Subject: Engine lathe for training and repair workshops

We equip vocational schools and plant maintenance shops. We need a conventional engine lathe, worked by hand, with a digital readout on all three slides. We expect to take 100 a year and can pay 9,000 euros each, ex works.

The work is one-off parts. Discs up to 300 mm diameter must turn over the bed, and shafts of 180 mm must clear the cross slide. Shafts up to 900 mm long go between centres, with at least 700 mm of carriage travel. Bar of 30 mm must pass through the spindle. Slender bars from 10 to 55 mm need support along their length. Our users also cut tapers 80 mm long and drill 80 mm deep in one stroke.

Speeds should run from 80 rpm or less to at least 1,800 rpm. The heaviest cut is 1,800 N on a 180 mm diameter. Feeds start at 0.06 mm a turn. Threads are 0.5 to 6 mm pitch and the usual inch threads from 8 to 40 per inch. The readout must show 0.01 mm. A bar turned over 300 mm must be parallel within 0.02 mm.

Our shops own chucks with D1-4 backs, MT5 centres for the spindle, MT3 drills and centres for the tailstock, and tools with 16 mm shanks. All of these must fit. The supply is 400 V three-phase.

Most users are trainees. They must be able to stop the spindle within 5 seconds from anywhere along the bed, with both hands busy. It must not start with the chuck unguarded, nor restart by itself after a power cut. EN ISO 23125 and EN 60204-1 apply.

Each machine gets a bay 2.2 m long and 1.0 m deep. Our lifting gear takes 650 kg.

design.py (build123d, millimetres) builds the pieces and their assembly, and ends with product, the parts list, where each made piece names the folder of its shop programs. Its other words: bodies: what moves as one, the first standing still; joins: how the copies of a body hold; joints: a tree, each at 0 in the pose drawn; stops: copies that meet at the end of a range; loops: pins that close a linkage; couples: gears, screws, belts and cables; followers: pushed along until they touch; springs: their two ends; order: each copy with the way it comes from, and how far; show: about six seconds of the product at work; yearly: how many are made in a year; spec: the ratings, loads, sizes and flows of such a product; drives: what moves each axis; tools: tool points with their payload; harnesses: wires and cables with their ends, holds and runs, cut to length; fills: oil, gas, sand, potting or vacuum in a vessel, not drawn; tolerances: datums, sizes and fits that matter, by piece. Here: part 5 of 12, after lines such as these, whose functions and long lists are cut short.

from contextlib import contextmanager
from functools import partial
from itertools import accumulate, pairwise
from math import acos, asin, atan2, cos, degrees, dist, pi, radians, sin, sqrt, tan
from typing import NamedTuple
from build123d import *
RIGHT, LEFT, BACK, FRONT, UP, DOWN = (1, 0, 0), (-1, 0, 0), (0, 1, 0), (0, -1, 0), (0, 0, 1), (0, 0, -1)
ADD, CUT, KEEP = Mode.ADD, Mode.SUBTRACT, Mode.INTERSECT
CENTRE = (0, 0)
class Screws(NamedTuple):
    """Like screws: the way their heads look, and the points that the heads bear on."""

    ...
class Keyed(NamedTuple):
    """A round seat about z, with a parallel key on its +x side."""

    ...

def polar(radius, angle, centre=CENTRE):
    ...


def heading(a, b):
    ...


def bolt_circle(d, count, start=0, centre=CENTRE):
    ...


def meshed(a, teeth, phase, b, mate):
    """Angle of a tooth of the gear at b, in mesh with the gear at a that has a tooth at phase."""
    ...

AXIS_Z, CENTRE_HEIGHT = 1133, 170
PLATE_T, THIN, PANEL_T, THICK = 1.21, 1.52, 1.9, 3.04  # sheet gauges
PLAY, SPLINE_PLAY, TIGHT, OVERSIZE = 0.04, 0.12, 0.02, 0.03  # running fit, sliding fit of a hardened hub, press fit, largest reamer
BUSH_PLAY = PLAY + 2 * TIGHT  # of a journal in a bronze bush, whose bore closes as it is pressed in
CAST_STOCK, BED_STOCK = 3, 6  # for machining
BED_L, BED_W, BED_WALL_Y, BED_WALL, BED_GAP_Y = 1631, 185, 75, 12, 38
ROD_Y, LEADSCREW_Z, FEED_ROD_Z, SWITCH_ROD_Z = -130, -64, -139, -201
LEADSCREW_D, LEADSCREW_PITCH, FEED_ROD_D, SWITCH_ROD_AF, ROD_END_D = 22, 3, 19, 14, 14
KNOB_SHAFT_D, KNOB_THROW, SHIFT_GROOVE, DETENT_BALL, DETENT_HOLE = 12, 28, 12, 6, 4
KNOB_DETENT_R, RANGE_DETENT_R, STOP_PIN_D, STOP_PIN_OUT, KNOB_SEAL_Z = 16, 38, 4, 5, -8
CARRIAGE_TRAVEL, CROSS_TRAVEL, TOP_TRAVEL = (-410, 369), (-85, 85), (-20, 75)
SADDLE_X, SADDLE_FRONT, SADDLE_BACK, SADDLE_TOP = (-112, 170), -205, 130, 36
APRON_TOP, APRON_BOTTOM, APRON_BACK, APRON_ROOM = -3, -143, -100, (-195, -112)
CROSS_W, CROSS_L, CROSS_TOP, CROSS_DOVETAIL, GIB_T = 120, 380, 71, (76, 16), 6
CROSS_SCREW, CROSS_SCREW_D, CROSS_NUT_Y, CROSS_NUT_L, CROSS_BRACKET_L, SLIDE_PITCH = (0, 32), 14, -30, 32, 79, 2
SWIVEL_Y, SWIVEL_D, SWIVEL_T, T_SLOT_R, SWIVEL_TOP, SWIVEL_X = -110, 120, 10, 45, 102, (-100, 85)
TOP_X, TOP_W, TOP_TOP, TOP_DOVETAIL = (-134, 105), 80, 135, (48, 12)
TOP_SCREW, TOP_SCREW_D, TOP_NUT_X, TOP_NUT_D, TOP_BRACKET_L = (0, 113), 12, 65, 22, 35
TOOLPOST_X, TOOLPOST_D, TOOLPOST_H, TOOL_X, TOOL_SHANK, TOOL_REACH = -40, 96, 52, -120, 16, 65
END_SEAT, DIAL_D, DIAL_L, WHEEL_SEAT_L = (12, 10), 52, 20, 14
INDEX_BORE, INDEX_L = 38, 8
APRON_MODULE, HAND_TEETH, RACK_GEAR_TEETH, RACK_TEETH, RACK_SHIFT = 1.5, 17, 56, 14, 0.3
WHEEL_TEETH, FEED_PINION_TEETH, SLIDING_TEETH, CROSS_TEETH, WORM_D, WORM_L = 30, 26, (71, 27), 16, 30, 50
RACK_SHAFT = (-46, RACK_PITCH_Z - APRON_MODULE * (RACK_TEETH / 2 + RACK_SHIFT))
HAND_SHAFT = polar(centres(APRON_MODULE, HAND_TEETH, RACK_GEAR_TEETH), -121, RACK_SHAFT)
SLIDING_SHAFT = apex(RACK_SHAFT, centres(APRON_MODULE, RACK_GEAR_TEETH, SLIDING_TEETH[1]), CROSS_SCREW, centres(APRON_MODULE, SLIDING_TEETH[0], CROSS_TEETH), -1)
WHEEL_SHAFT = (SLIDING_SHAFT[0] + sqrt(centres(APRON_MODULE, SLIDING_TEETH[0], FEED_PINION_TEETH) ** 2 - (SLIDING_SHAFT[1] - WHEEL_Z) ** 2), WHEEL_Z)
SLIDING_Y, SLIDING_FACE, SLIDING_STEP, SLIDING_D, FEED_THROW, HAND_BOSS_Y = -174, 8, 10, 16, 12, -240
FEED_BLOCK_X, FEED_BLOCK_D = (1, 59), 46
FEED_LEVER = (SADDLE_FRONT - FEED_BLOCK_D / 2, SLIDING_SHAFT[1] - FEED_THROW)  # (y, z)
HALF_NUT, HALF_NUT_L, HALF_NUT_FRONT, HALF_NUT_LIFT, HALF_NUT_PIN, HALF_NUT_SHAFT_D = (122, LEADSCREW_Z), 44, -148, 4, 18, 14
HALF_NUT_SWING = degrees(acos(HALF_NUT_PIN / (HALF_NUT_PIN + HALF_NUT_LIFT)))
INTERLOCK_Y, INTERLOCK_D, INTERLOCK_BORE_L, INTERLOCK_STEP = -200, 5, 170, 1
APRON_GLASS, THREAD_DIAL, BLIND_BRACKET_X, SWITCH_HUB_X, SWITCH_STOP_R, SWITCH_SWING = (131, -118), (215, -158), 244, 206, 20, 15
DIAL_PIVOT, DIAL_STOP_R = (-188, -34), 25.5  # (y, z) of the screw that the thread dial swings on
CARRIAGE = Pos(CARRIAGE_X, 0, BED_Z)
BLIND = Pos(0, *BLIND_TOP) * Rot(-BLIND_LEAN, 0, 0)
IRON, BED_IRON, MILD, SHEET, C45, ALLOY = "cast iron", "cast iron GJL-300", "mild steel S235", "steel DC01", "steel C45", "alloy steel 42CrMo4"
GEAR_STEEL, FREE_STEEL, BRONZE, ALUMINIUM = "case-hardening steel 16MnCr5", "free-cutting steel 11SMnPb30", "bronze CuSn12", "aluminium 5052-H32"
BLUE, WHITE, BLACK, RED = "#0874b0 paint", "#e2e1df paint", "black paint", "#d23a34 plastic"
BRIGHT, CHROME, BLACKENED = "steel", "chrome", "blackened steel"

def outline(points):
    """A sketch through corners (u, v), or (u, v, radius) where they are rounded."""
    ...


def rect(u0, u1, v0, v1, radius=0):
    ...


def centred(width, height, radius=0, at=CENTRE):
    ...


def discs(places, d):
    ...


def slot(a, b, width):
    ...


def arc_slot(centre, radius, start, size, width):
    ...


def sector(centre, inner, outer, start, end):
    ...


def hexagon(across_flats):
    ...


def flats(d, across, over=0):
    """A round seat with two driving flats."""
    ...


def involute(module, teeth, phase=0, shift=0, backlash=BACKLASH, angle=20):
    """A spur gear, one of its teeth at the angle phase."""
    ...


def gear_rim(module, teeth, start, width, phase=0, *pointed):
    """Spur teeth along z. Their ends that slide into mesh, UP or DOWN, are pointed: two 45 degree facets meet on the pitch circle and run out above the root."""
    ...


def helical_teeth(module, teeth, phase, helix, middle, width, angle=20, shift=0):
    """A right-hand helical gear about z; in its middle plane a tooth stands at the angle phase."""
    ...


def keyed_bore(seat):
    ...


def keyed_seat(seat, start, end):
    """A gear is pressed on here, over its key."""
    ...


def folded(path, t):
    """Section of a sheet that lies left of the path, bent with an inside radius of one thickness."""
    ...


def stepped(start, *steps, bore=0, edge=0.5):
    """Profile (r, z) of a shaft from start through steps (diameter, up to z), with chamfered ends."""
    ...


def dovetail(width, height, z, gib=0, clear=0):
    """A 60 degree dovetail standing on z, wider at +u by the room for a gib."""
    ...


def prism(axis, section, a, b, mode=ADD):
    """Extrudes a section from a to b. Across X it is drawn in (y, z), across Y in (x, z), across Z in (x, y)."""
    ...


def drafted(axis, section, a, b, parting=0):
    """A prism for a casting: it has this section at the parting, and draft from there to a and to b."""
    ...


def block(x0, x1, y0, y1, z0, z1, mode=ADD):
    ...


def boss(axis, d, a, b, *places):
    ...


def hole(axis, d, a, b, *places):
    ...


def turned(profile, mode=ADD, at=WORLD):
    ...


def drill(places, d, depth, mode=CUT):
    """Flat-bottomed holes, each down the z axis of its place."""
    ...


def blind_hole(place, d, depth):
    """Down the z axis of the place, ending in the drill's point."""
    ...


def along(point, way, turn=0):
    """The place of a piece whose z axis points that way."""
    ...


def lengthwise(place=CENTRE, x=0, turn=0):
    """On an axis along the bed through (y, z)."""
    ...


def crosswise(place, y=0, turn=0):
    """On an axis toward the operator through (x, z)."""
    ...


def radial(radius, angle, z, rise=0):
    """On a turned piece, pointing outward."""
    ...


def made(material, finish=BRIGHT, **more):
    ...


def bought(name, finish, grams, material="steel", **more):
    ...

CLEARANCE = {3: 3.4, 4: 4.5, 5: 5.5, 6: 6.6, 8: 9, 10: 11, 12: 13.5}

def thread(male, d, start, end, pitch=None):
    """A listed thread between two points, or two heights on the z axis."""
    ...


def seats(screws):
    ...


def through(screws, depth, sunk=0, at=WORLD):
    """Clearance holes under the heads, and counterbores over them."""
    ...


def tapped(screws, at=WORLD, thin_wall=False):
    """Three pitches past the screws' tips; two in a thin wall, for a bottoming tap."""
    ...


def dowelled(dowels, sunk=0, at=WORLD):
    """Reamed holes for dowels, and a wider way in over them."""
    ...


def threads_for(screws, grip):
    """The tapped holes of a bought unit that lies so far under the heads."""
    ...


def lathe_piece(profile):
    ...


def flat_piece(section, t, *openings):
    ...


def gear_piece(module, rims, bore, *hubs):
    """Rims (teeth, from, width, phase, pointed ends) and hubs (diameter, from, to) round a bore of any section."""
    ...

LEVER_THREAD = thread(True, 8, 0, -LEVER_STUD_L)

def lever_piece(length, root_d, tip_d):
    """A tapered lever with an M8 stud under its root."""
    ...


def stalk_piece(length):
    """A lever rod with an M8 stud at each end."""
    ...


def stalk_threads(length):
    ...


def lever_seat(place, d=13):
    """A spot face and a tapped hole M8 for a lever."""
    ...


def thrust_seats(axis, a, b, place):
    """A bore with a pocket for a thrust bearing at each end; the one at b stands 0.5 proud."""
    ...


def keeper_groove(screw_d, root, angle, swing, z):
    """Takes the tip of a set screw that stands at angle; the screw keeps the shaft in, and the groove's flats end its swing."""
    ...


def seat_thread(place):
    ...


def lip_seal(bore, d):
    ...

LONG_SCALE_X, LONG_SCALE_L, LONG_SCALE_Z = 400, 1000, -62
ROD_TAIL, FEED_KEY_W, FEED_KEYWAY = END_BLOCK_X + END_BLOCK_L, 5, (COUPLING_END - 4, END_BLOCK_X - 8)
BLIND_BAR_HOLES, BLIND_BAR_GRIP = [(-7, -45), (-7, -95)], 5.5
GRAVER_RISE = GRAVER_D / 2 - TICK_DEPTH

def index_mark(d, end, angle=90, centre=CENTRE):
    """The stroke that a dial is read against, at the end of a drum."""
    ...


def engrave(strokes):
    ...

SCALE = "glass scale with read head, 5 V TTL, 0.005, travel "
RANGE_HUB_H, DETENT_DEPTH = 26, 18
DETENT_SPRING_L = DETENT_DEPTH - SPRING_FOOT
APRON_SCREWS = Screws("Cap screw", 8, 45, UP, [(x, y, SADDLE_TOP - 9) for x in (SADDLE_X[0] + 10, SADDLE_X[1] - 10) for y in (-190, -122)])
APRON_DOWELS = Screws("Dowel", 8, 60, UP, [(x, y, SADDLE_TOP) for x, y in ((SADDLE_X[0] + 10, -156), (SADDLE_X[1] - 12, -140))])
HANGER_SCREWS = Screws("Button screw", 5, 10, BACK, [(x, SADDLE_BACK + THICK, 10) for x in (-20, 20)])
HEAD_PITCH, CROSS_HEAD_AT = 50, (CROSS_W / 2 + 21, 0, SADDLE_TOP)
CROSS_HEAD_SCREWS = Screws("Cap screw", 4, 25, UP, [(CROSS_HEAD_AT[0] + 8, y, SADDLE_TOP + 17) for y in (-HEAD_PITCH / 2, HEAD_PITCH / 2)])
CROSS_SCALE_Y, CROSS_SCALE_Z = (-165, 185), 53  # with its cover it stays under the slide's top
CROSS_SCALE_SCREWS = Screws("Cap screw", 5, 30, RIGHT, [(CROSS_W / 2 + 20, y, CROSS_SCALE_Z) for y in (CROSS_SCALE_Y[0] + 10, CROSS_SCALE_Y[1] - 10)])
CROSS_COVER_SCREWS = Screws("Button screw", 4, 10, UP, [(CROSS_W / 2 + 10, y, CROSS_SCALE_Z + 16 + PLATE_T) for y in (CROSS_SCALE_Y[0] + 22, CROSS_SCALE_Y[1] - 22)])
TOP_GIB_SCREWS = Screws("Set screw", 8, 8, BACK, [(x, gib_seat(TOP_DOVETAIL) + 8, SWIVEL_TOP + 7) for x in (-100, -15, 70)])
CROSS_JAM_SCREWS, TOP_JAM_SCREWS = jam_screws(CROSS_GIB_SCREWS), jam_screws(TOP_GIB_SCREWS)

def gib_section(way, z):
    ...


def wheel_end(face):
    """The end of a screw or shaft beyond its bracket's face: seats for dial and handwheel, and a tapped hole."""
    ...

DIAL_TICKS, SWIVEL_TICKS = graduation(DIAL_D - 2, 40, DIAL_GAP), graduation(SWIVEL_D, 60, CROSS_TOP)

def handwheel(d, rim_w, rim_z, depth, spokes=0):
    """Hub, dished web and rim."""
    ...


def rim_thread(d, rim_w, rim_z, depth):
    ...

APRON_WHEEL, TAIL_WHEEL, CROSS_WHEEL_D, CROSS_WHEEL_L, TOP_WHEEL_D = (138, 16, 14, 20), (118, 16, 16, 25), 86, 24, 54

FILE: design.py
@bought("handwheel 138", "aluminium", 1150, "cast iron", inside=BLACK, threads=rim_thread(*APRON_WHEEL))
def make_apron_wheel():
    return handwheel(*APRON_WHEEL, spokes=2)


@bought("handwheel 118", "aluminium", 1080, "cast iron", inside=BLACK, threads=rim_thread(*TAIL_WHEEL))
def make_tail_wheel():
    return handwheel(*TAIL_WHEEL)


@bought("disc handwheel 86", "aluminium", 320, "aluminium", inside=BLACK, threads=rim_thread(CROSS_WHEEL_D - 4, 0, 0, CROSS_WHEEL_L))
def make_cross_wheel():
    with BuildPart() as part:
        turned([(0, 0), (24, 0), (CROSS_WHEEL_D / 2, 6, 4), (CROSS_WHEEL_D / 2, CROSS_WHEEL_L, 4), (0, CROSS_WHEEL_L)])
        hole("Z", 32, WHEEL_SEAT_L, CROSS_WHEEL_L)
        prism("Z", flats(*END_SEAT), 0, WHEEL_SEAT_L, CUT)
        hole("Z", 8, CROSS_WHEEL_L - 12, CROSS_WHEEL_L, (CROSS_WHEEL_D / 2 - 10, 0))
    return part.part


@bought("disc handwheel 54", BLACKENED, 220, threads=rim_thread(TOP_WHEEL_D, 0, 0, WHEEL_SEAT_L))
def make_top_wheel():
    with BuildPart() as part:
        turned(stepped(0, (TOP_WHEEL_D, WHEEL_SEAT_L), edge=2))
        prism("Z", flats(*END_SEAT), 0, WHEEL_SEAT_L, CUT)
        hole("Z", 8, WHEEL_SEAT_L - 12, WHEEL_SEAT_L, (TOP_WHEEL_D / 2 - 8, 0))
    return part.part


@bought("revolving handle M8 x 70", CHROME, 90, threads=[LEVER_THREAD])
def make_long_handle():
    return lever_piece(70, 12, 19)


@bought("revolving handle M8 x 36", CHROME, 35, threads=[LEVER_THREAD])
def make_short_handle():
    return lever_piece(36, 10, 13)


TOP_BRACKET_SCREWS = Screws("Cap screw", 5, 16, RIGHT, [(TOP_X[1] + 6, y, TOP_TOP - 10) for y in (-32, 32)])
SWIVEL_BOLTS, SWIVEL_WAIST = bolt_circle(2 * T_SLOT_R, 2, 70), (CROSS_TOP + SWIVEL_T + 1.5, SWIVEL_TOP - 10)
# The top slide's scale is a magnetic tape let into its underside. The head reads it from a notch in the swivel's front, so nothing stands out toward the tailstock.
TOP_HEAD_X, TOP_HEAD_L, TOP_HEAD_Y, TOP_HEAD_Z = 33, 62, (-TOP_W / 2, -31), (SWIVEL_TOP - 17, SWIVEL_TOP - 0.3)
TOP_SCALE_X, TOP_SCALE_Y = (TOP_HEAD_X - TOP_TRAVEL[1] - 12, TOP_HEAD_X - TOP_TRAVEL[0] + 12), -35
TAPE_W, TAPE_T, TAPE_GROOVE_W, TAPE_GROOVE_H = 5, 1.4, 5.4, 1.7
TOP_CLIP_SCREW = Screws("Button screw", 4, 6, DOWN, [(SWIVEL_X[1] - 11, TOP_SCALE_Y, SWIVEL_TOP - 11)])
TOP_CLIP, TOP_LEAD_X = seats(TOP_CLIP_SCREW)[0] * Rot(0, 0, 130), TOP_HEAD_X + 11
TOP_HEAD_SCREWS = Screws("Cap screw", 4, 16, FRONT, [(TOP_HEAD_X + x, 3 - TOP_W / 2, SWIVEL_TOP - 5.5) for x in (-HEAD_PITCH / 2, HEAD_PITCH / 2)])


@made(IRON, "#77716d steel")
def make_swivel_base():
    top, under = CROSS_TOP + SWIVEL_T, SWIVEL_WAIST[1]
    with BuildPart() as part:
        turned(stepped(CROSS_TOP - 7, (30 - PLAY, top), edge=1))
        boss("Z", SWIVEL_D, CROSS_TOP, SWIVEL_WAIST[0])
        engrave(SWIVEL_TICKS)
        prism("Y", [(-48, top), (48, top), (68, under), (-68, under)], -30, 30)
        block(*SWIVEL_X, -TOP_W / 2, TOP_W / 2, under, SWIVEL_TOP)
        prism("Z", rect(TOP_HEAD_X - TOP_HEAD_L / 2 - 4, TOP_HEAD_X + TOP_HEAD_L / 2 + 4, -TOP_W, TOP_HEAD_Y[1], 3.5), under, SWIVEL_TOP, CUT)
        prism("X", dovetail(*TOP_DOVETAIL, SWIVEL_TOP), *SWIVEL_X)
        block(*SWIVEL_X, -7, 7, TOP_SCREW[1] - 7, TOP_TOP, CUT)
        hole("Z", TOP_NUT_D, under + 2, TOP_TOP, (TOP_NUT_X, 0))
        hole("Z", CLEARANCE[8], CROSS_TOP, top, *SWIVEL_BOLTS)
        hole("Z", 19, top, SWIVEL_TOP, *SWIVEL_BOLTS)
        tapped(TOP_HEAD_SCREWS)
        tapped(TOP_CLIP_SCREW)
    return part.part


@made(IRON, "#a9a19c steel")
def make_top_slide():
    nut_end = TOP_NUT_X - TOP_TRAVEL[1]
    with BuildPart() as part:
        block(*TOP_X, -TOP_W / 2, TOP_W / 2, SWIVEL_TOP, TOP_TOP)
        chamfer(part.edges().group_by(Axis.Z)[-1].filter_by(Axis.X), 2)
        prism("X", dovetail(*TOP_DOVETAIL, SWIVEL_TOP, GIB_T, 1), *TOP_X, CUT)
        prism("Z", slot((nut_end + 1, 0), (TOP_X[1] + 20, 0), TOP_NUT_D + 2), SWIVEL_TOP, TOP_TOP - 10, CUT)
        hole("Z", 12, SWIVEL_TOP, TOP_TOP, (TOOLPOST_X, 0))
        tapped(TOP_BRACKET_SCREWS)
        prism("Z", slot(*[(x, TOP_SCALE_Y) for x in TOP_SCALE_X], TAPE_GROOVE_W), SWIVEL_TOP, SWIVEL_TOP + TAPE_GROOVE_H, CUT)
        drill(seats(TOP_JAM_SCREWS), TOP_GIB_SCREWS.d, 2 * TOP_GIB_SCREWS.length + 2)
    return part.part


@made(C45)
def make_top_gib():
    with BuildPart() as part:
        prism("X", gib_section(TOP_DOVETAIL, SWIVEL_TOP), *TOP_X)
        drill(seats(TOP_GIB_SCREWS), TOP_GIB_SCREWS.d + 0.2, TOP_GIB_SCREWS.length)
    return part.part


@made(BRONZE, "bronze", threads=[thread(False, TOP_SCREW_D, (-TOP_NUT_D / 2, *TOP_SCREW), (TOP_NUT_D / 2, *TOP_SCREW), SLIDE_PITCH)])
def make_top_nut():
    with BuildPart() as part:
        turned(stepped(SWIVEL_TOP - 8, (TOP_NUT_D + TIGHT, TOP_TOP - 11)))
        hole("X", TOP_SCREW_D, -TOP_NUT_D, TOP_NUT_D, TOP_SCREW)
    return part.part


TOP_FACE, TOP_TIP = TOP_X[1] + TOP_BRACKET_L + 0.5, TOP_NUT_X - TOP_TRAVEL[1] - 8


@made(C45, threads=[thread(True, TOP_SCREW_D, TOP_TIP, TOP_X[1] - 7, SLIDE_PITCH)])
def make_top_screw():  # Tr12x2
    with BuildPart() as part:
        turned(stepped(TOP_TIP, (TOP_SCREW_D, TOP_X[1]), (20, TOP_X[1] + 4), (12, TOP_FACE + 1)))
        wheel_end(TOP_FACE)
    return part.part


@made(IRON)
def make_top_bracket():
    start, end = TOP_X[1], TOP_X[1] + TOP_BRACKET_L
    with BuildPart() as part:
        prism("X", rect(-TOP_W / 2, TOP_W / 2, SWIVEL_TOP - 2, TOP_TOP, 4), start, start + 10)
        boss("X", 46, start, end - INDEX_L, TOP_SCREW)
        boss("X", INDEX_BORE - 2 * PLAY, end - INDEX_L, end, TOP_SCREW)
        fillet([edge for edge in part.edges().filter_by(Axis.X).filter_by_position(Axis.Z, SWIVEL_TOP - 2.1, SWIVEL_TOP - 1.9) if abs(edge.center().Y) < 23], 6.5)
        thrust_seats("X", start + 4, end, TOP_SCREW)
        hole("X", 26, start, start + 4, TOP_SCREW)
        through(TOP_BRACKET_SCREWS, 6, 4)
    return part.part


TOOLPOST = "quick-change toolpost with cam lever, size A"
HOLDER_X = (TOOL_X - TOOL_SHANK / 2 - 2, TOOLPOST_X - 44)
POST_LEVER_AT = (TOOLPOST_X + 30, 0)
POST_TOP_Z = TOP_TOP + TOOLPOST_H
TOOL_SCREWS = Screws("Cap screw", 8, 20, UP, [(TOOL_X, y, CENTRE_HEIGHT + 20) for y in (-22, 22)])
HEIGHT_SCREW = (HOLDER_X[1] - 7, 0)


def holder_dovetail(play):
    face = HOLDER_X[1]
    return [(face, -16 - play), (face + 9, -21 - play), (face + 9, 21 + play), (face, 16 + play)]


@bought(TOOLPOST, BRIGHT, 2400)
def make_toolpost():
    middle = (TOOLPOST_X, 0)
    with BuildPart() as part:
        turned(stepped(TOP_TOP, (TOOLPOST_D, POST_TOP_Z), bore=12.5, edge=1.5), at=Pos(*middle))
        block(HOLDER_X[0], HOLDER_X[1], -40, 40, TOP_TOP, POST_TOP_Z, CUT)
        prism("Z", holder_dovetail(0.02), TOP_TOP, POST_TOP_Z, CUT)
        hole("Z", 4, TOP_TOP, POST_TOP_Z, *[polar(TOOLPOST_D / 2, angle, middle) for angle in range(-45, 46, 9)])
        hole("Z", 14.1, TOP_TOP + 10, POST_TOP_Z, POST_LEVER_AT)
    return part.part


POST_LEVER_ROOT, POST_LEVER_L = radial(0, 0, 13, 12), 124


@bought(TOOLPOST, BRIGHT, 180, threads=[thread(True, 8, *[tuple((POST_LEVER_ROOT * Pos(0, 0, POST_LEVER_L + k)).position) for k in (0, 10)])])
def make_toolpost_lever():
    with BuildPart() as part:
        turned(stepped(10 - TOOLPOST_H, (14, 0), (24, 21), edge=2))
        turned(stepped(0, (12, POST_LEVER_L), (8, POST_LEVER_L + 10)), at=POST_LEVER_ROOT)
    return part.part


HOLDER = "toolholder 16 with height screw, size A"


@bought(HOLDER, "#8e8a86 steel", 750, threads=threads_for(TOOL_SCREWS, 7) + [thread(True, 8, (*HEIGHT_SCREW, POST_TOP_Z - 4), (*HEIGHT_SCREW, POST_TOP_Z + 58))])
def make_tool_holder():
    with BuildPart() as part:
        prism("Z", rect(*HOLDER_X, -38, 38, 2), TOP_TOP + 3, POST_TOP_Z - 4)
        prism("Z", holder_dovetail(0), TOP_TOP + 3, POST_TOP_Z - 4)
        block(HOLDER_X[0], TOOL_X + TOOL_SHANK / 2, -38, 38, CENTRE_HEIGHT - TOOL_SHANK, CENTRE_HEIGHT + 2, CUT)
        boss("Z", 8, POST_TOP_Z - 4, POST_TOP_Z + 58, HEIGHT_SCREW)
        drill(seats(TOOL_SCREWS), TOOL_SCREWS.d, TOOL_SCREWS.length)
    return part.part


@bought(HOLDER, "#2d5a86 paint", 50, threads=[thread(False, 8, 0, 30)])
def make_height_nut():
    return lathe_piece(stepped(0, (38, 6), (16, 20), (24, 30), bore=8, edge=1))


@bought("turning tool 16 x 16 x 100 with carbide tip", BLACKENED, 190)
def make_turning_tool():
    half = TOOL_SHANK / 2
    with BuildPart() as part:
        prism("Z", [(-half, 0), (half, -5), (half, -100), (-half, -100)], -TOOL_SHANK, 0)
        prism("X", [(0, 0), (-7, -TOOL_SHANK), (0, -TOOL_SHANK)], -half, half, CUT)
    return part.part


@bought(SCALE + "220", "aluminium", 420, "aluminium", threads=threads_for(CROSS_COVER_SCREWS, PLATE_T))
def make_cross_scale():
    with BuildPart() as part:
        prism("Y", centred(20, 32, 2, (CROSS_W / 2 + 10, CROSS_SCALE_Z)), *CROSS_SCALE_Y)
        through(CROSS_SCALE_SCREWS, 20)
        tapped(CROSS_COVER_SCREWS)
    return part.part


@bought(SCALE + "220", "aluminium", 90, "zinc")
def make_cross_read_head():
    with BuildPart() as part:
        prism("Z", rect(0, 16, -32, 32, 2), 0, 22)
        through(CROSS_HEAD_SCREWS, 17, 5, Pos(CROSS_HEAD_AT).inverse())
    return part.part


@made(ALUMINIUM, "aluminium")
def make_cross_scale_cover():
    side, top = CROSS_W / 2 + 40, CROSS_SCALE_Z + 16 + PLATE_T
    with BuildPart() as part:
        prism("Y", folded([(side, SADDLE_TOP + 4), (side, top), (CROSS_W / 2 + 2, top)], PLATE_T), *CROSS_SCALE_Y)
        through(CROSS_COVER_SCREWS, 2)
    return part.part


LONG_HEAD_Y, LONG_HEAD_Z = BED_WALL_Y + 23, LONG_SCALE_Z - 28
LONG_HEAD_SCREWS = Screws("Cap screw", 4, 16, BACK, [(x, LONG_HEAD_Y + THICK, LONG_HEAD_Z) for x in (-HEAD_PITCH / 2, HEAD_PITCH / 2)])


@bought(SCALE + "850", "aluminium", 90, "zinc", threads=threads_for(LONG_HEAD_SCREWS, THICK))
def make_long_read_head():
    with BuildPart() as part:
        prism("Y", centred(64, 22, 2, (0, LONG_HEAD_Z)), LONG_HEAD_Y - 20, LONG_HEAD_Y)
        tapped(LONG_HEAD_SCREWS)
    return part.part


@made(SHEET, "zinc steel")
def make_read_head_hanger():
    with BuildPart() as part:
        prism("X", folded([(SADDLE_BACK, 22), (SADDLE_BACK, LONG_HEAD_Z + 18), (LONG_HEAD_Y, LONG_HEAD_Z + 18), (LONG_HEAD_Y, LONG_HEAD_Z - 10)], THICK), -34, 34)
        through(HANGER_SCREWS, THICK)
        through(LONG_HEAD_SCREWS, THICK)
    return part.part


TAPE_SCALE = "magnetic scale, self-adhesive tape 5 x 1.4 with sealed read head, 5 V TTL, 0.005, travel 100"


@bought(TAPE_SCALE, "black rubber", 4, "rubber")
def make_top_scale():
    return flat_piece(rect(*TOP_SCALE_X, -TAPE_W / 2, TAPE_W / 2), TAPE_T)


@bought(TAPE_SCALE, BLACKENED, 40, "zinc")
def make_top_read_head():
    with BuildPart() as part:
        prism("Y", rect(TOP_HEAD_X - TOP_HEAD_L / 2, TOP_HEAD_X + TOP_HEAD_L / 2, *TOP_HEAD_Z, 1.5), *TOP_HEAD_Y)
        block(TOP_LEAD_X, SWIVEL_X[1], *TOP_HEAD_Y, TOP_HEAD_Z[0], SWIVEL_WAIST[1] + 0.2, CUT)  # its lead comes out here
        through(TOP_HEAD_SCREWS, 6, 3)
    return part.part


# ======== Apron

FEED_BLOCK_SCREWS = Screws("Cap screw", 5, 30, FRONT, [(x, SADDLE_FRONT - 22, z) for x, z in ((10, -67), (50, -68), (50, -17))])
SWITCH_BRACKET_SCREWS = Screws("Cap screw", 6, 20, RIGHT, [(SADDLE_X[1] + 8, y, -133) for y in (-188, -164)])
BLIND_BRACKET_SCREWS = Screws("Button screw", 5, 10, RIGHT, [(SADDLE_X[1] + THICK, -184, z) for z in (-70, -86)])
DIAL_SCREW = Screws("Hex bolt", 8, 25, RIGHT, [(SADDLE_X[1] + 14, *DIAL_PIVOT)])
APRON_PLUG = Screws("Set screw", 8, 8, FRONT, [(86, SADDLE_FRONT, -92)])
LEVER_PLATES = {"Apron-1": crosswise((160, -60), SADDLE_FRONT), "Feed block-1": crosswise((48, FEED_LEVER[1]), SADDLE_FRONT - FEED_BLOCK_D)}
FROM_BLIND = CARRIAGE.inverse() * BLIND
BAR_PLACES = [tuple((FROM_BLIND * Pos(0, *place)).position)[1:] for place in BLIND_BAR_HOLES]
LEFT_BAR_SCREWS = Screws("Cap screw", 4, 16, LEFT, [(SADDLE_X[0] - BLIND_BAR_GRIP, *place) for place in BAR_PLACES])

RIGHT_BAR_SCREWS = Screws("Button screw", 4, 10, RIGHT, [(BLIND_BRACKET_X + BLIND_BAR_GRIP, *place) for place in BAR_PLACES])
WORM_X = (WHEEL_SHAFT[0] - WORM_L / 2, WHEEL_SHAFT[0] + WORM_L / 2)
# The worm is a sleeve that reaches through both walls of the sump and is sealed there, so the feed rod and its keyway stay dry.
WORM_JOURNAL, WORM_BUSH_D, WORM_BUSH_L, SEAL_L, WORM_TURNS = 24, 35, 12, 7, 3
WORM_END, WORM_LEAD_ANGLE = WORM_L / 2 + WORM_BUSH_L + SEAL_L + 2, degrees(atan2(APRON_MODULE, WORM_D))
NUT_COVER_SCREWS = Screws("Button screw", 5, 10, BACK, [(x, APRON_BACK + THICK, z) for x, z, _ in centred(HALF_NUT_L + 12, 56, 0, (HALF_NUT[0], -68))])
RACK_GEAR_Y = SLIDING_Y + SLIDING_STEP + 1
INTERLOCK_WAY = heading(SLIDING_SHAFT, HALF_NUT)
AT_INTERLOCK = crosswise(SLIDING_SHAFT, INTERLOCK_Y) * radial(0, INTERLOCK_WAY, 0)
INTERLOCK_SPAN = dist(SLIDING_SHAFT, HALF_NUT)
FEED_HUB_SCREW = Screws("Set screw", 6, 10, FRONT, [(FEED_BLOCK_X[1] - 12, FEED_LEVER[0] - 24.1, FEED_LEVER[1])])

FEED_SWING = [side * degrees(asin(SLIDING_STEP / FEED_THROW)) for side in (-1, 1)]
FEED_HUB_START = SLIDING_SHAFT[0] + SLIDING_D / 2 + 0.5
FEED_DETENT_R, HALF_NUT_DETENT_R, SUMP_Z = 12.5, 15.5, -168

# Angles of the teeth, so that the sliding gear goes into either mesh
RACK_TURN = 90
HAND_PHASE = meshed(RACK_SHAFT, RACK_GEAR_TEETH, RACK_TURN, HAND_SHAFT, HAND_TEETH)
WHEEL_TURN = 270  # the handles hang down
SLIDING_PHASES = (meshed(CROSS_SCREW, CROSS_TEETH, WHEEL_TURN, SLIDING_SHAFT, SLIDING_TEETH[0]), meshed(RACK_SHAFT, RACK_GEAR_TEETH, RACK_TURN, SLIDING_SHAFT, SLIDING_TEETH[1]))
FEED_PINION_PHASE = meshed(SLIDING_SHAFT, SLIDING_TEETH[0], SLIDING_PHASES[0], WHEEL_SHAFT, FEED_PINION_TEETH)


APRON_PARTING, APRON_WALL, WORM_ROOM_Z, APRON_SHELF_Z, HALF_NUT_FLOOR = -150, 18, -158, -114, -104
HALF_NUT_GUIDE = (HALF_NUT[0] - HALF_NUT_L / 2 - 0.03, HALF_NUT[0] + HALF_NUT_L / 2 + 0.03)


def apron_casting():
    """Solid where the core goes."""
    left, right, top, back = SADDLE_X[0] - 4, SADDLE_X[1] + 4, APRON_TOP + 4, APRON_BACK + CAST_STOCK
    sump = [(WORM_X[0] - 34, APRON_SHELF_Z), (WORM_X[0] - 16, SUMP_Z - 2, 10), (WORM_X[1] + 16, SUMP_Z - 2, 10), (WORM_X[1] + 34, APRON_SHELF_Z)]
    with BuildPart() as part:
        add(drafted("Y", [(left, top), (left, APRON_BOTTOM, 14), (right, APRON_BOTTOM, 9), (right, top)], SADDLE_FRONT - CAST_STOCK, HALF_NUT_FRONT, APRON_PARTING))
        add(drafted("Y", rect(left, right, APRON_SHELF_Z - 7, top), APRON_PARTING, back, APRON_PARTING))
        add(drafted("Y", sump, -158, back, APRON_PARTING))
        add(drafted("Y", discs([HAND_SHAFT], 50), HAND_BOSS_Y - CAST_STOCK, SADDLE_FRONT, SADDLE_FRONT))
    return part.part


def apron_room():
    left, top, (front, back) = SADDLE_X[0] + APRON_WALL, APRON_TOP + 5, APRON_ROOM
    with BuildPart() as part:
        prism("Z", rect(left, SADDLE_X[1] - 22, front, HALF_NUT_FRONT - 6, 4), -135, APRON_SHELF_Z)
        fillet(part.edges().group_by(Axis.Z)[0], 3)
        prism("Z", [(left, front, 4), (SADDLE_X[1] - 18, front, 4), (SADDLE_X[1] - 13, HALF_NUT_FRONT, 4), (left, HALF_NUT_FRONT, 4)], APRON_SHELF_Z, top)
        prism("Z", rect(left, HALF_NUT_GUIDE[0] - 10, front, back, 4), APRON_SHELF_Z, top)
        block(*WORM_X, -149, back, WORM_ROOM_Z, APRON_SHELF_Z)
        block(*WORM_X, HALF_NUT_FRONT - 12, back, -135, APRON_SHELF_Z)
        hole("Y", 28, front, RACK_GEAR_Y - 2.1, HAND_SHAFT)
    return part.part


@made(IRON, BLUE)
def make_apron():
    (left, right), (front, back), guide = SADDLE_X, APRON_ROOM, HALF_NUT_GUIDE
    with BuildPart() as part:
        add(apron_casting())
        add(apron_room(), mode=CUT)
        block(left, right, SADDLE_FRONT, APRON_BACK, 2 * SUMP_Z, APRON_TOP, KEEP)
        block(left, right, -108, APRON_BACK, -27, APRON_TOP, CUT)
        prism("Y", [(guide[0], HALF_NUT_FLOOR, 6.5), (guide[1], HALF_NUT_FLOOR, 6.5), (guide[1], APRON_TOP), (guide[0], APRON_TOP)], HALF_NUT_FRONT, APRON_BACK, CUT)
        boss("Y", 44, HAND_BOSS_Y + INDEX_L, SADDLE_FRONT, HAND_SHAFT)
        boss("Y", INDEX_BORE - 2 * PLAY, HAND_BOSS_Y, HAND_BOSS_Y + INDEX_L, HAND_SHAFT)
        hole("Y", 15, HAND_BOSS_Y, RACK_GEAR_Y, HAND_SHAFT)
        hole("Y", 30, back - 5, APRON_BACK, HAND_SHAFT)
        hole("Y", 16, back, APRON_BACK, RACK_SHAFT)
        hole("Y", 10, SADDLE_FRONT + 2, front, RACK_SHAFT)
        hole("Y", SLIDING_D, SADDLE_FRONT, front, SLIDING_SHAFT)
        hole("Y", 12, SADDLE_FRONT, APRON_BACK, WHEEL_SHAFT)
        hole("Y", HALF_NUT_SHAFT_D, SADDLE_FRONT, front, HALF_NUT)
        hole("Y", 20, SADDLE_FRONT, front, APRON_GLASS)
        hole("Z", 16, SUMP_Z, WORM_ROOM_Z, (WHEEL_SHAFT[0], ROD_Y))
        hole("Z", 22, SUMP_Z - 2, SUMP_Z, (WHEEL_SHAFT[0], ROD_Y))
        hole("Y", DETENT_HOLE, SADDLE_FRONT, SADDLE_FRONT + 2, *[polar(HALF_NUT_DETENT_R, ball - angle, HALF_NUT) for ball in (90, 270) for angle in (0, HALF_NUT_SWING)])
        hole("X", STOP_PIN_D, right - 9, right, polar(DIAL_STOP_R, 0, DIAL_PIVOT))
        hole("X", LEADSCREW_D + 3, left, right, (ROD_Y, LEADSCREW_Z))
        hole("X", WORM_BUSH_D, left, right, (ROD_Y, FEED_ROD_Z))
        drill([AT_INTERLOCK * Pos(0, 0, INTERLOCK_BORE_L)], INTERLOCK_D, INTERLOCK_BORE_L)
        for screws in (APRON_SCREWS, FEED_BLOCK_SCREWS, SWITCH_BRACKET_SCREWS, BLIND_BRACKET_SCREWS, DIAL_SCREW, LEFT_BAR_SCREWS, NUT_COVER_SCREWS, APRON_PLUG):
            tapped(screws, thin_wall=screws in (FEED_BLOCK_SCREWS, DIAL_SCREW))
        dowelled(APRON_DOWELS)
    return part.part


@made(C45)
def make_hand_shaft():
    face = 0.1 - HAND_BOSS_Y
    with BuildPart() as part:
        prism("Z", involute(APRON_MODULE, HAND_TEETH, HAND_PHASE - WHEEL_TURN), -RACK_GEAR_Y - 11, 2 - RACK_GEAR_Y)
        boss("Z", 15 - PLAY, -RACK_GEAR_Y, face)
        wheel_end(face)
    return part.part


RACK_SEAT = Keyed(12, 4, -RACK_GEAR_Y - 27, 25)


@made(ALLOY)
def make_rack_pinion():
    teeth = (BED_WALL_Y + 1, -APRON_BACK - 0.1)
    with BuildPart() as part:
        prism("Z", involute(APRON_MODULE, RACK_TEETH, 0, RACK_SHIFT), *teeth)
        turned(stepped(teeth[0] + 2, (16 - PLAY, -RACK_GEAR_Y - 30), (10 - PLAY, -SADDLE_FRONT - 2.5)))
        keyed_seat(RACK_SEAT, -RACK_GEAR_Y - 30, -RACK_GEAR_Y)
    return part.part


@made(C45)
def make_rack_gear():
    start = 0.1 - APRON_ROOM[1]
    with BuildPart() as part:
        add(gear_piece(APRON_MODULE, [(RACK_GEAR_TEETH, -RACK_GEAR_Y - 10, 10, 0, UP)], keyed_bore(RACK_SEAT), (24, start, -RACK_GEAR_Y)))
        hole("Z", 16.5, start, -RACK_GEAR_Y - 30)
    return part.part


SLIDING_SEAT, SLIDING_BORE = (22, 20), 12
SLIDING_HUB = (-SLIDING_Y - SLIDING_FACE - 1, SLIDING_FACE - SLIDING_Y)
SLIDING_CLIP = SLIDING_HUB[0] - 1.1


@made(C45)
def make_sliding_shaft():  # the double gear runs on its end
    radius, groove, notch, shoulder = (SLIDING_D - PLAY) / 2, -FEED_LEVER[0], -INTERLOCK_Y, SLIDING_HUB[1] + 0.1
    with BuildPart() as part:
        turned([(0, shoulder), (radius, shoulder), (radius, notch - 3), (radius - 1.6, notch), (radius, notch + 3), (radius, groove - 3.05), (4, groove - 3.05), (4, groove + 3.05),
                (radius, groove + 3.05), (radius, groove + 9), (0, groove + 9)])
        turned(stepped(SLIDING_CLIP - 2, (SLIDING_BORE - PLAY, SLIDING_CLIP), (11.5, SLIDING_HUB[0]), (SLIDING_BORE - PLAY, shoulder + 1)))  # groove DIN 471
    return part.part


@made(C45)
def make_sliding_gear():
    return gear_piece(APRON_MODULE, [(SLIDING_TEETH[0], -SLIDING_Y, SLIDING_FACE, SLIDING_PHASES[0], UP)], flats(*SLIDING_SEAT))


@made("ductile iron GJS-600")
def make_sliding_pinion():
    with BuildPart() as part:
        gear_rim(APRON_MODULE, SLIDING_TEETH[1], SLIDING_HUB[0], SLIDING_FACE + 1, SLIDING_PHASES[1], DOWN)
        prism("Z", flats(*SLIDING_SEAT, TIGHT), -SLIDING_Y, SLIDING_HUB[1])
        hole("Z", SLIDING_BORE, *SLIDING_HUB)
    return part.part


WHEEL_SEAT, WHEEL_FACE = (22, 20), 12


@made(C45)
def make_feed_pinion():
    start, end = 0.1 - APRON_ROOM[1], -APRON_ROOM[0] - 0.1
    with BuildPart() as part:
        prism("Z", involute(APRON_MODULE, FEED_PINION_TEETH, FEED_PINION_PHASE), -SLIDING_Y - SLIDING_STEP, end - 2)
        boss("Z", 26, WHEEL_FACE / 2 - ROD_Y, end)
        prism("Z", flats(*WHEEL_SEAT, TIGHT), start, WHEEL_FACE / 2 - ROD_Y)
        hole("Z", 12 + OVERSIZE, start, end)
    return part.part


@made(BRONZE, "bronze")
def make_worm_wheel():  # its teeth follow the worm's lead, hobbed straight through without a throat
    with BuildPart() as part:
        helical_teeth(APRON_MODULE, WHEEL_TEETH, 270, WORM_LEAD_ANGLE, -ROD_Y, WHEEL_FACE)
        prism("Z", flats(*WHEEL_SEAT), -ROD_Y - WHEEL_FACE, WHEEL_FACE - ROD_Y, CUT)
    return part.part


def worm_bore():
    """Slides on the feed rod, with a key of its own."""
    with BuildSketch() as sketch:
        Circle((FEED_ROD_D + 0.05) / 2)
        with Locations((0, -ROD_END_D / 2 - 0.2)):
            Rectangle(FEED_KEY_W - 0.06, FEED_KEY_W, align=(Align.CENTER, Align.MAX), mode=CUT)
    return sketch.sketch


@made(C45)
def make_worm(threaded=True):
    lead, turns, slope = pi * APRON_MODULE, WORM_TURNS, tan(radians(20))
    root, tip = WORM_D / 2 - 1.25 * APRON_MODULE, WORM_D / 2 + APRON_MODULE
    flank = [(r, lead / 4 + (r - WORM_D / 2) * slope) for r in (root, tip + 0.3)]
    half, collar = (turns - 0.5) * lead, WORM_L / 2 - 0.05
    with BuildPart(mode=Mode.PRIVATE) as groove:
        with BuildLine():
            Helix(lead, lead, WORM_D / 2)
        sweep(Plane.XZ * outline(flank + [(r, -z) for r, z in flank[::-1]]), is_frenet=True)
    with BuildPart() as part:
        turned(stepped(-WORM_END, (WORM_JOURNAL - BUSH_PLAY, -collar), (26, -half), (2 * tip, half), (26, collar), (WORM_JOURNAL - BUSH_PLAY, WORM_END)))
        prism("Z", worm_bore(), -WORM_L / 2, WORM_L / 2, CUT)
        hole("Z", FEED_ROD_D + 1, -WORM_END, -WORM_L / 2)
        hole("Z", FEED_ROD_D + 1, WORM_L / 2, WORM_END)
        for k in range(-turns, turns) if threaded else ():
            add(Pos(0, 0, k * lead) * groove.part, mode=CUT)
    return part.part


@made(BRONZE, "bronze")
def make_worm_bush():
    return lathe_piece(stepped(0, (WORM_BUSH_D + 2 * TIGHT, WORM_BUSH_L), bore=WORM_JOURNAL))


@bought("shaft seal 24x35x7", "black rubber", 7, "rubber NBR")
def make_worm_seal():
    return lip_seal(WORM_JOURNAL - BUSH_PLAY, WORM_BUSH_D)


FEED_HUB_D = 32


@made(IRON, BLUE)
def make_feed_block():
    front = SADDLE_FRONT - FEED_BLOCK_D
    with BuildPart() as part:
        prism("Y", rect(*FEED_BLOCK_X, -76, -9, 6), front, SADDLE_FRONT)
        chamfer(part.edges().group_by(Axis.Y)[0], 2)
        hole("Y", SLIDING_D, FEED_LEVER[0] - 9 - SLIDING_STEP, SADDLE_FRONT, SLIDING_SHAFT)
        hole("X", FEED_HUB_D, FEED_HUB_START - 0.1, FEED_BLOCK_X[1], FEED_LEVER)
        prism("X", arc_slot(FEED_LEVER, FEED_THROW, 90 + FEED_SWING[0], 2 * FEED_SWING[1], 7), SLIDING_SHAFT[0] + 4, FEED_HUB_START, CUT)
        hole("X", DETENT_BALL + 0.2, FEED_HUB_START - DETENT_DEPTH, FEED_HUB_START, polar(FEED_DETENT_R, 270, FEED_LEVER))
        through(FEED_BLOCK_SCREWS, 22, 24)
        drill([seat * Pos(0, 0, 2) for seat in seats(FEED_HUB_SCREW)], FEED_HUB_SCREW.d, 12)
    return part.part


@made(ALUMINIUM, "aluminium")
def make_lever_plate():  # one for each end of a lever's swing
    return flat_piece(centred(16, 16, 1), PLATE_T)


FEED_LEVER_SEAT = radial(14, 180, FEED_BLOCK_X[1] + 16)


@made(FREE_STEEL, CHROME, threads=seat_thread(FEED_LEVER_SEAT))
def make_feed_hub():
    with BuildPart() as part:
        turned(stepped(FEED_HUB_START, (FEED_HUB_D - PLAY, FEED_BLOCK_X[1] + 30)))
        keeper_groove(FEED_HUB_SCREW.d, 14, 180, FEED_SWING, FEED_HUB_SCREW.heads[0][0])
        hole("Z", 6, FEED_HUB_START, FEED_HUB_START + 16, (0, FEED_THROW))
        hole("Z", DETENT_HOLE, FEED_HUB_START, FEED_HUB_START + 2, *[polar(FEED_DETENT_R, 270 + angle) for angle in (0, *FEED_SWING)])
        lever_seat(FEED_LEVER_SEAT)
    return part.part


HALF_NUT_BACK = APRON_BACK - 0.05
CAM_Y, CAM_PIN_Y = (HALF_NUT_FRONT - 10.1, HALF_NUT_FRONT - 0.1), -180


@made(BRONZE, "bronze")
def make_half_nut(split=True):  # Tr22x3
    with BuildPart() as part:
        block(-HALF_NUT_L / 2, HALF_NUT_L / 2, HALF_NUT_FRONT, HALF_NUT_BACK, 4 if split else -16, 28)
        hole("X", LEADSCREW_D, -HALF_NUT_L / 2, HALF_NUT_L / 2, (ROD_Y, 0))
        hole("Y", 8, HALF_NUT_FRONT, HALF_NUT_FRONT + 12, (0, HALF_NUT_PIN))
    return part.part


@made(SHEET, BLACKENED)
def make_half_nut_cover():  # keeps the half nuts in their guide
    places = [(x, z) for x, _, z in NUT_COVER_SCREWS.heads]
    return flat_piece(rect(places[0][0] - 8, places[2][0] + 8, places[0][1] - 10, places[2][1] + 10, 4), THICK, discs(places, CLEARANCE[NUT_COVER_SCREWS.d]))


@made(C45)
def make_half_nut_cam():
    with BuildPart() as part:
        turned(stepped(-CAM_Y[1], (62, -CAM_Y[0]), (26, -APRON_ROOM[0] - 0.1), bore=HALF_NUT_SHAFT_D))
        for angle in (90, 270):
            prism("Z", slot(polar(HALF_NUT_PIN + HALF_NUT_LIFT, angle), polar(HALF_NUT_PIN, angle + HALF_NUT_SWING), 8.06), -CAM_Y[1], -CAM_Y[0] - 1, CUT)
        hole("Y", 4, -14, 14, (0, -CAM_PIN_Y))
    return part.part


HALF_NUT_LEVER_SEAT, HALF_NUT_BALLS = radial(17, 14, 14 - SADDLE_FRONT), bolt_circle(2 * HALF_NUT_DETENT_R, 2, 90)


@made(FREE_STEEL, CHROME, threads=seat_thread(HALF_NUT_LEVER_SEAT))
def make_half_nut_hub():
    with BuildPart() as part:
        turned(stepped(-CAM_Y[1] + 1, (HALF_NUT_SHAFT_D - PLAY, 0.1 - SADDLE_FRONT), (40, 26 - SADDLE_FRONT), edge=1.5))
        hole("Y", 4, -8, 8, (0, -CAM_PIN_Y))
        with Locations(radial(HALF_NUT_SHAFT_D / 2, INTERLOCK_WAY + 180, -INTERLOCK_Y)):
            Box(6, 12, 2 * INTERLOCK_STEP, mode=CUT)  # frees the interlock pin while the nuts are open
        hole("Z", DETENT_BALL + 0.2, -SADDLE_FRONT, DETENT_DEPTH - SADDLE_FRONT, *HALF_NUT_BALLS)
        lever_seat(HALF_NUT_LEVER_SEAT)
    return part.part


@made(C45)
def make_interlock_pin():
    start, end, radius = SLIDING_D / 2 + 0.05, INTERLOCK_SPAN - HALF_NUT_SHAFT_D / 2 + INTERLOCK_STEP, (INTERLOCK_D - 0.1) / 2
    return lathe_piece([(0, start), (radius, start, 2.2), (radius, end, 2.2), (0, end)])


# The spindle lever sits in a sprung pawl, whose nose lies in a gate of the bracket: it turns only after a pull to the right.
# Places on the pawl are (radius, x).
GATE_ANGLE, GATE_R, GATE_W, GATE_FLOOR = 176, 40, 44, SWITCH_HUB_X - 2.6
PAWL_T, PAWL_PIVOT, PAWL_FLOOR, PAWL_SWING, PAWL_SPRING_X = 12, (16, SWITCH_HUB_X + 6), 11, 11, SWITCH_HUB_X + 12.5
SWITCH_HUB_END, SWITCH_LEVER_ROOT, SWITCH_LEVER_RISE, SWITCH_STALK_L = SWITCH_HUB_X + 22, (38, SWITCH_HUB_X + 9), 12, 46
SWITCH_LEVER_SEAT, PAWL_SPRING = radial(SWITCH_LEVER_ROOT[0], 0, SWITCH_LEVER_ROOT[1], SWITCH_LEVER_RISE), radial(PAWL_FLOOR, 0, PAWL_SPRING_X)
AT_GATE = lengthwise((ROD_Y, SWITCH_ROD_Z), 0, GATE_ANGLE)


@made(IRON, BLUE)
def make_switch_bracket():
    start, end, rod = SADDLE_X[1], SWITCH_HUB_X - 0.1, (ROD_Y, SWITCH_ROD_Z)
    to_gate, side, stop = Pos(rod) * Rot(0, 0, GATE_ANGLE), GATE_W / 2, SWITCH_STOP_R * sin(radians(SWITCH_SWING)) + 3.03
    with BuildPart() as part:
        prism("X", [(-200, -123, 4), (-152, -123, 4), (-148, -160, 10), (-114, -190), (-166, -196), (-200, -146, 6)], start, start + 14)
        prism("X", to_gate * outline([(-side, -side, 20), (GATE_R, -side, 5), (GATE_R, side, 5), (-side, side, 20)]), start, end)
        prism("X", to_gate * outline(rect(21, 2 * GATE_R, -PAWL_T / 2 - 0.2, PAWL_T / 2 + 0.2, 3.5)), GATE_FLOOR, end, CUT)
        hole("X", 26, start, SWITCH_HUB_X, rod)
        prism("X", Pos(rod) * outline(rect(-stop, stop, SWITCH_STOP_R - 4.5, GATE_W, 3.5)), SWITCH_HUB_X - 7, SWITCH_HUB_X, CUT)  # for the hub's stop pin
        through(SWITCH_BRACKET_SCREWS, 8, 6)
    return part.part


@made(FREE_STEEL, BLACKENED)
def make_switch_hub():
    clip, to_gate = SADDLE_X[1] - 0.05, Rot(0, 0, GATE_ANGLE)
    pin_ends = [to_gate * along((PAWL_PIVOT[0], 32 * way[1], PAWL_PIVOT[1]), way) for way in (FRONT, BACK)]
    with BuildPart() as part:
        turned(stepped(clip - 4, (26 - PLAY, clip - 1.3), (24.9, clip), (26 - PLAY, SWITCH_HUB_X), (64, SWITCH_HUB_END), edge=1.5))
        prism("Z", hexagon(SWITCH_ROD_AF + 0.1), clip - 4, SWITCH_HUB_END, CUT)
        prism("Z", to_gate * outline(rect(PAWL_FLOOR, GATE_R, -PAWL_T / 2 - 0.05, PAWL_T / 2 + 0.05)), SWITCH_HUB_X - 7, SWITCH_HUB_END, CUT)
        hole("Z", 6, SWITCH_HUB_X, SWITCH_HUB_X + 15, (0, SWITCH_STOP_R))
        drill(pin_ends, 4, 32)
        for end in pin_ends:
            blind_hole(end, 8, 20)
    return part.part


@made(C45, BLACKENED, threads=seat_thread(SWITCH_LEVER_SEAT))
def make_switch_pawl():  # its back meets the floor of the hub's slot when the nose is clear of the gate
    (u, x), slope, swing = PAWL_PIVOT, tan(radians(SWITCH_LEVER_RISE)), radians(PAWL_SWING)
    face = [(SWITCH_LEVER_ROOT[0] + (SWITCH_LEVER_ROOT[1] - end) * slope, end) for end in (GATE_FLOOR, SWITCH_HUB_END)]
    stop = u + ((SWITCH_HUB_END - x) * sin(swing) + PAWL_FLOOR - u) / cos(swing)
    back, under = PAWL_FLOOR + 0.5, SWITCH_HUB_X + 1.5
    with BuildPart() as part:
        prism("Y", [(back, x), (back, under), (u + 4, under, 8), (GATE_R - 6, GATE_FLOOR), *face, (stop, SWITCH_HUB_END)], -PAWL_T / 2, PAWL_T / 2)
        hole("Y", 4 + OVERSIZE, -PAWL_T, PAWL_T, PAWL_PIVOT)
        hole("X", DETENT_BALL + 0.2, PAWL_FLOOR, PAWL_FLOOR + DETENT_SPRING_L, (0, PAWL_SPRING_X))
        lever_seat(SWITCH_LEVER_SEAT)
    return part.part


@bought("circlip DIN 471 26", BLACKENED, 2, "spring steel", flexible=True)
def make_switch_circlip():
    return flat_piece(sector(CENTRE, 12.45, 15.5, 12, 348), 1.2)


@made(FREE_STEEL, BLACKENED, threads=stalk_threads(SWITCH_STALK_L))
def make_switch_stalk():
    return stalk_piece(SWITCH_STALK_L)


THREAD_DIAL_D, THREAD_DIAL_TOP, DIAL_TEETH = 44, 8, 28
# Its gear has the pitch and lead angle of Tr22x3. For threading the dial is swung in as far as its stop pin, and clamped.
# The dial's gear is cut with a stock hob, shifted in to the circle on which its pitch is the leadscrew's.
DIAL_MODULE, DIAL_FLANK, DIAL_SHIFT, DIAL_FACE, LEADSCREW_PITCH_D = 1, 25, -0.7, 6, LEADSCREW_D - LEADSCREW_PITCH / 2
DIAL_HELIX, DIAL_REACH = degrees(atan2(LEADSCREW_PITCH, pi * LEADSCREW_PITCH_D)), dist(DIAL_PIVOT, (ROD_Y, LEADSCREW_Z))
DIAL_MESH = -degrees(acos((THREAD_DIAL[1] - DIAL_PIVOT[0] + (LEADSCREW_PITCH_D + LEADSCREW_PITCH * DIAL_TEETH / pi) / 2) / DIAL_REACH))
DIAL_SWING, DIAL_GEAR_Z = heading(DIAL_PIVOT, (ROD_Y, LEADSCREW_Z)) - DIAL_MESH, polar(DIAL_REACH, DIAL_MESH, DIAL_PIVOT)[1]
DIAL_NOTCH = (LEADSCREW_Z - 20, LEADSCREW_Z + 12)
DIAL_FLAT, DIAL_FLAT_Z = THREAD_DIAL_D / 2 - 1.6, (-54, -20)  # its plates lie on two flats
DIAL_PLATES = [Pos(*THREAD_DIAL) * radial(DIAL_FLAT, angle, sum(DIAL_FLAT_Z) / 2 + z) for angle, z in ((270, -8), (270, 8), (0, 0))]
THREAD_INDEX = index_mark(THREAD_DIAL_D, THREAD_DIAL_TOP, 270, THREAD_DIAL)
THREAD_DIAL_TICKS = [[(*polar(r, angle), THREAD_DIAL_TOP + 14 + GRAVER_RISE) for r in (20, 12)] for angle in range(0, 360, 90)]


@made(IRON, BLUE)
def make_thread_dial_body():
    foot = SADDLE_X[1]
    with BuildPart() as part:
        turned(stepped(-104, (THREAD_DIAL_D, THREAD_DIAL_TOP), edge=1.5), at=Pos(*THREAD_DIAL))
        prism("Z", [(foot, -200), (foot + 14, -200, 3), (foot + 14, -174, 6.5), (THREAD_DIAL[0], -174), (THREAD_DIAL[0], -145), (foot, -145)], -48, -20)
        fillet([edge for edge in part.edges().filter_by(Axis.Z) if abs(dist(tuple(edge.center())[:2], THREAD_DIAL) - THREAD_DIAL_D / 2) < 0.01 and edge.length < 30], 6.5)
        block(THREAD_DIAL[0] - 25, THREAD_DIAL[0] + 25, THREAD_DIAL[1] - 16, ROD_Y, *DIAL_NOTCH, CUT)
        for angle in (270, 0):
            prism("Z", Pos(*THREAD_DIAL) * Rot(0, 0, angle) * outline(rect(DIAL_FLAT, THREAD_DIAL_D, -10, 10)), *DIAL_FLAT_Z, CUT)
        hole("Z", 10, DIAL_NOTCH[0] - 12, DIAL_NOTCH[0], THREAD_DIAL)
        hole("Z", 12, DIAL_NOTCH[1], THREAD_DIAL_TOP, THREAD_DIAL)
        hole("X", DIAL_SCREW.d + 0.4, foot, foot + 14, DIAL_PIVOT)
        hole("X", round(STOP_PIN_D + DIAL_STOP_R * radians(DIAL_SWING), 1), foot, foot + 4, polar(DIAL_STOP_R, -DIAL_SWING / 2, DIAL_PIVOT))
        engrave(THREAD_INDEX)
    return part.part


@made(FREE_STEEL, CHROME)
def make_thread_dial():
    with BuildPart() as part:
        turned(stepped(DIAL_NOTCH[0] - 10, (10 - PLAY, DIAL_NOTCH[0] + 1), (10 + 2 * TIGHT, DIAL_NOTCH[1] - 0.1), (12 - PLAY, THREAD_DIAL_TOP + 0.1), (40, THREAD_DIAL_TOP + 14), edge=1))
        engrave(THREAD_DIAL_TICKS)
    return part.part


@made(BRONZE, "bronze")
def make_thread_dial_gear():
    with BuildPart() as part:
        helical_teeth(DIAL_MODULE, DIAL_TEETH, 0, DIAL_HELIX, DIAL_GEAR_Z, DIAL_FACE, DIAL_FLANK, DIAL_SHIFT)
        boss("Z", 18, DIAL_NOTCH[0] + 0.1, DIAL_NOTCH[1] - 0.1)
        hole("Z", 10, *DIAL_NOTCH)
    return part.part


@made(SHEET, WHITE)
def make_blind_bracket():
    left, right, bottom = SADDLE_X[1], BLIND_BRACKET_X, -121
    with BuildPart() as part:
        prism("Y", folded([(left, -60), (left, bottom), (right, bottom), (right, -50)], THICK), -193, -148)
        prism("X", [(-194, -96), (-176, -92), (-168, -49), (-194, -49)], right - 5, right, CUT)
        through(BLIND_BRACKET_SCREWS, THICK)
        tapped(RIGHT_BAR_SCREWS)
    return part.part


# ======== Tailstock

QUILL_AXIS = (0, CENTRE_HEIGHT)
TAIL_CAP_D, TAIL_CAP_HOLES = 56, bolt_circle(45, 3, 30)
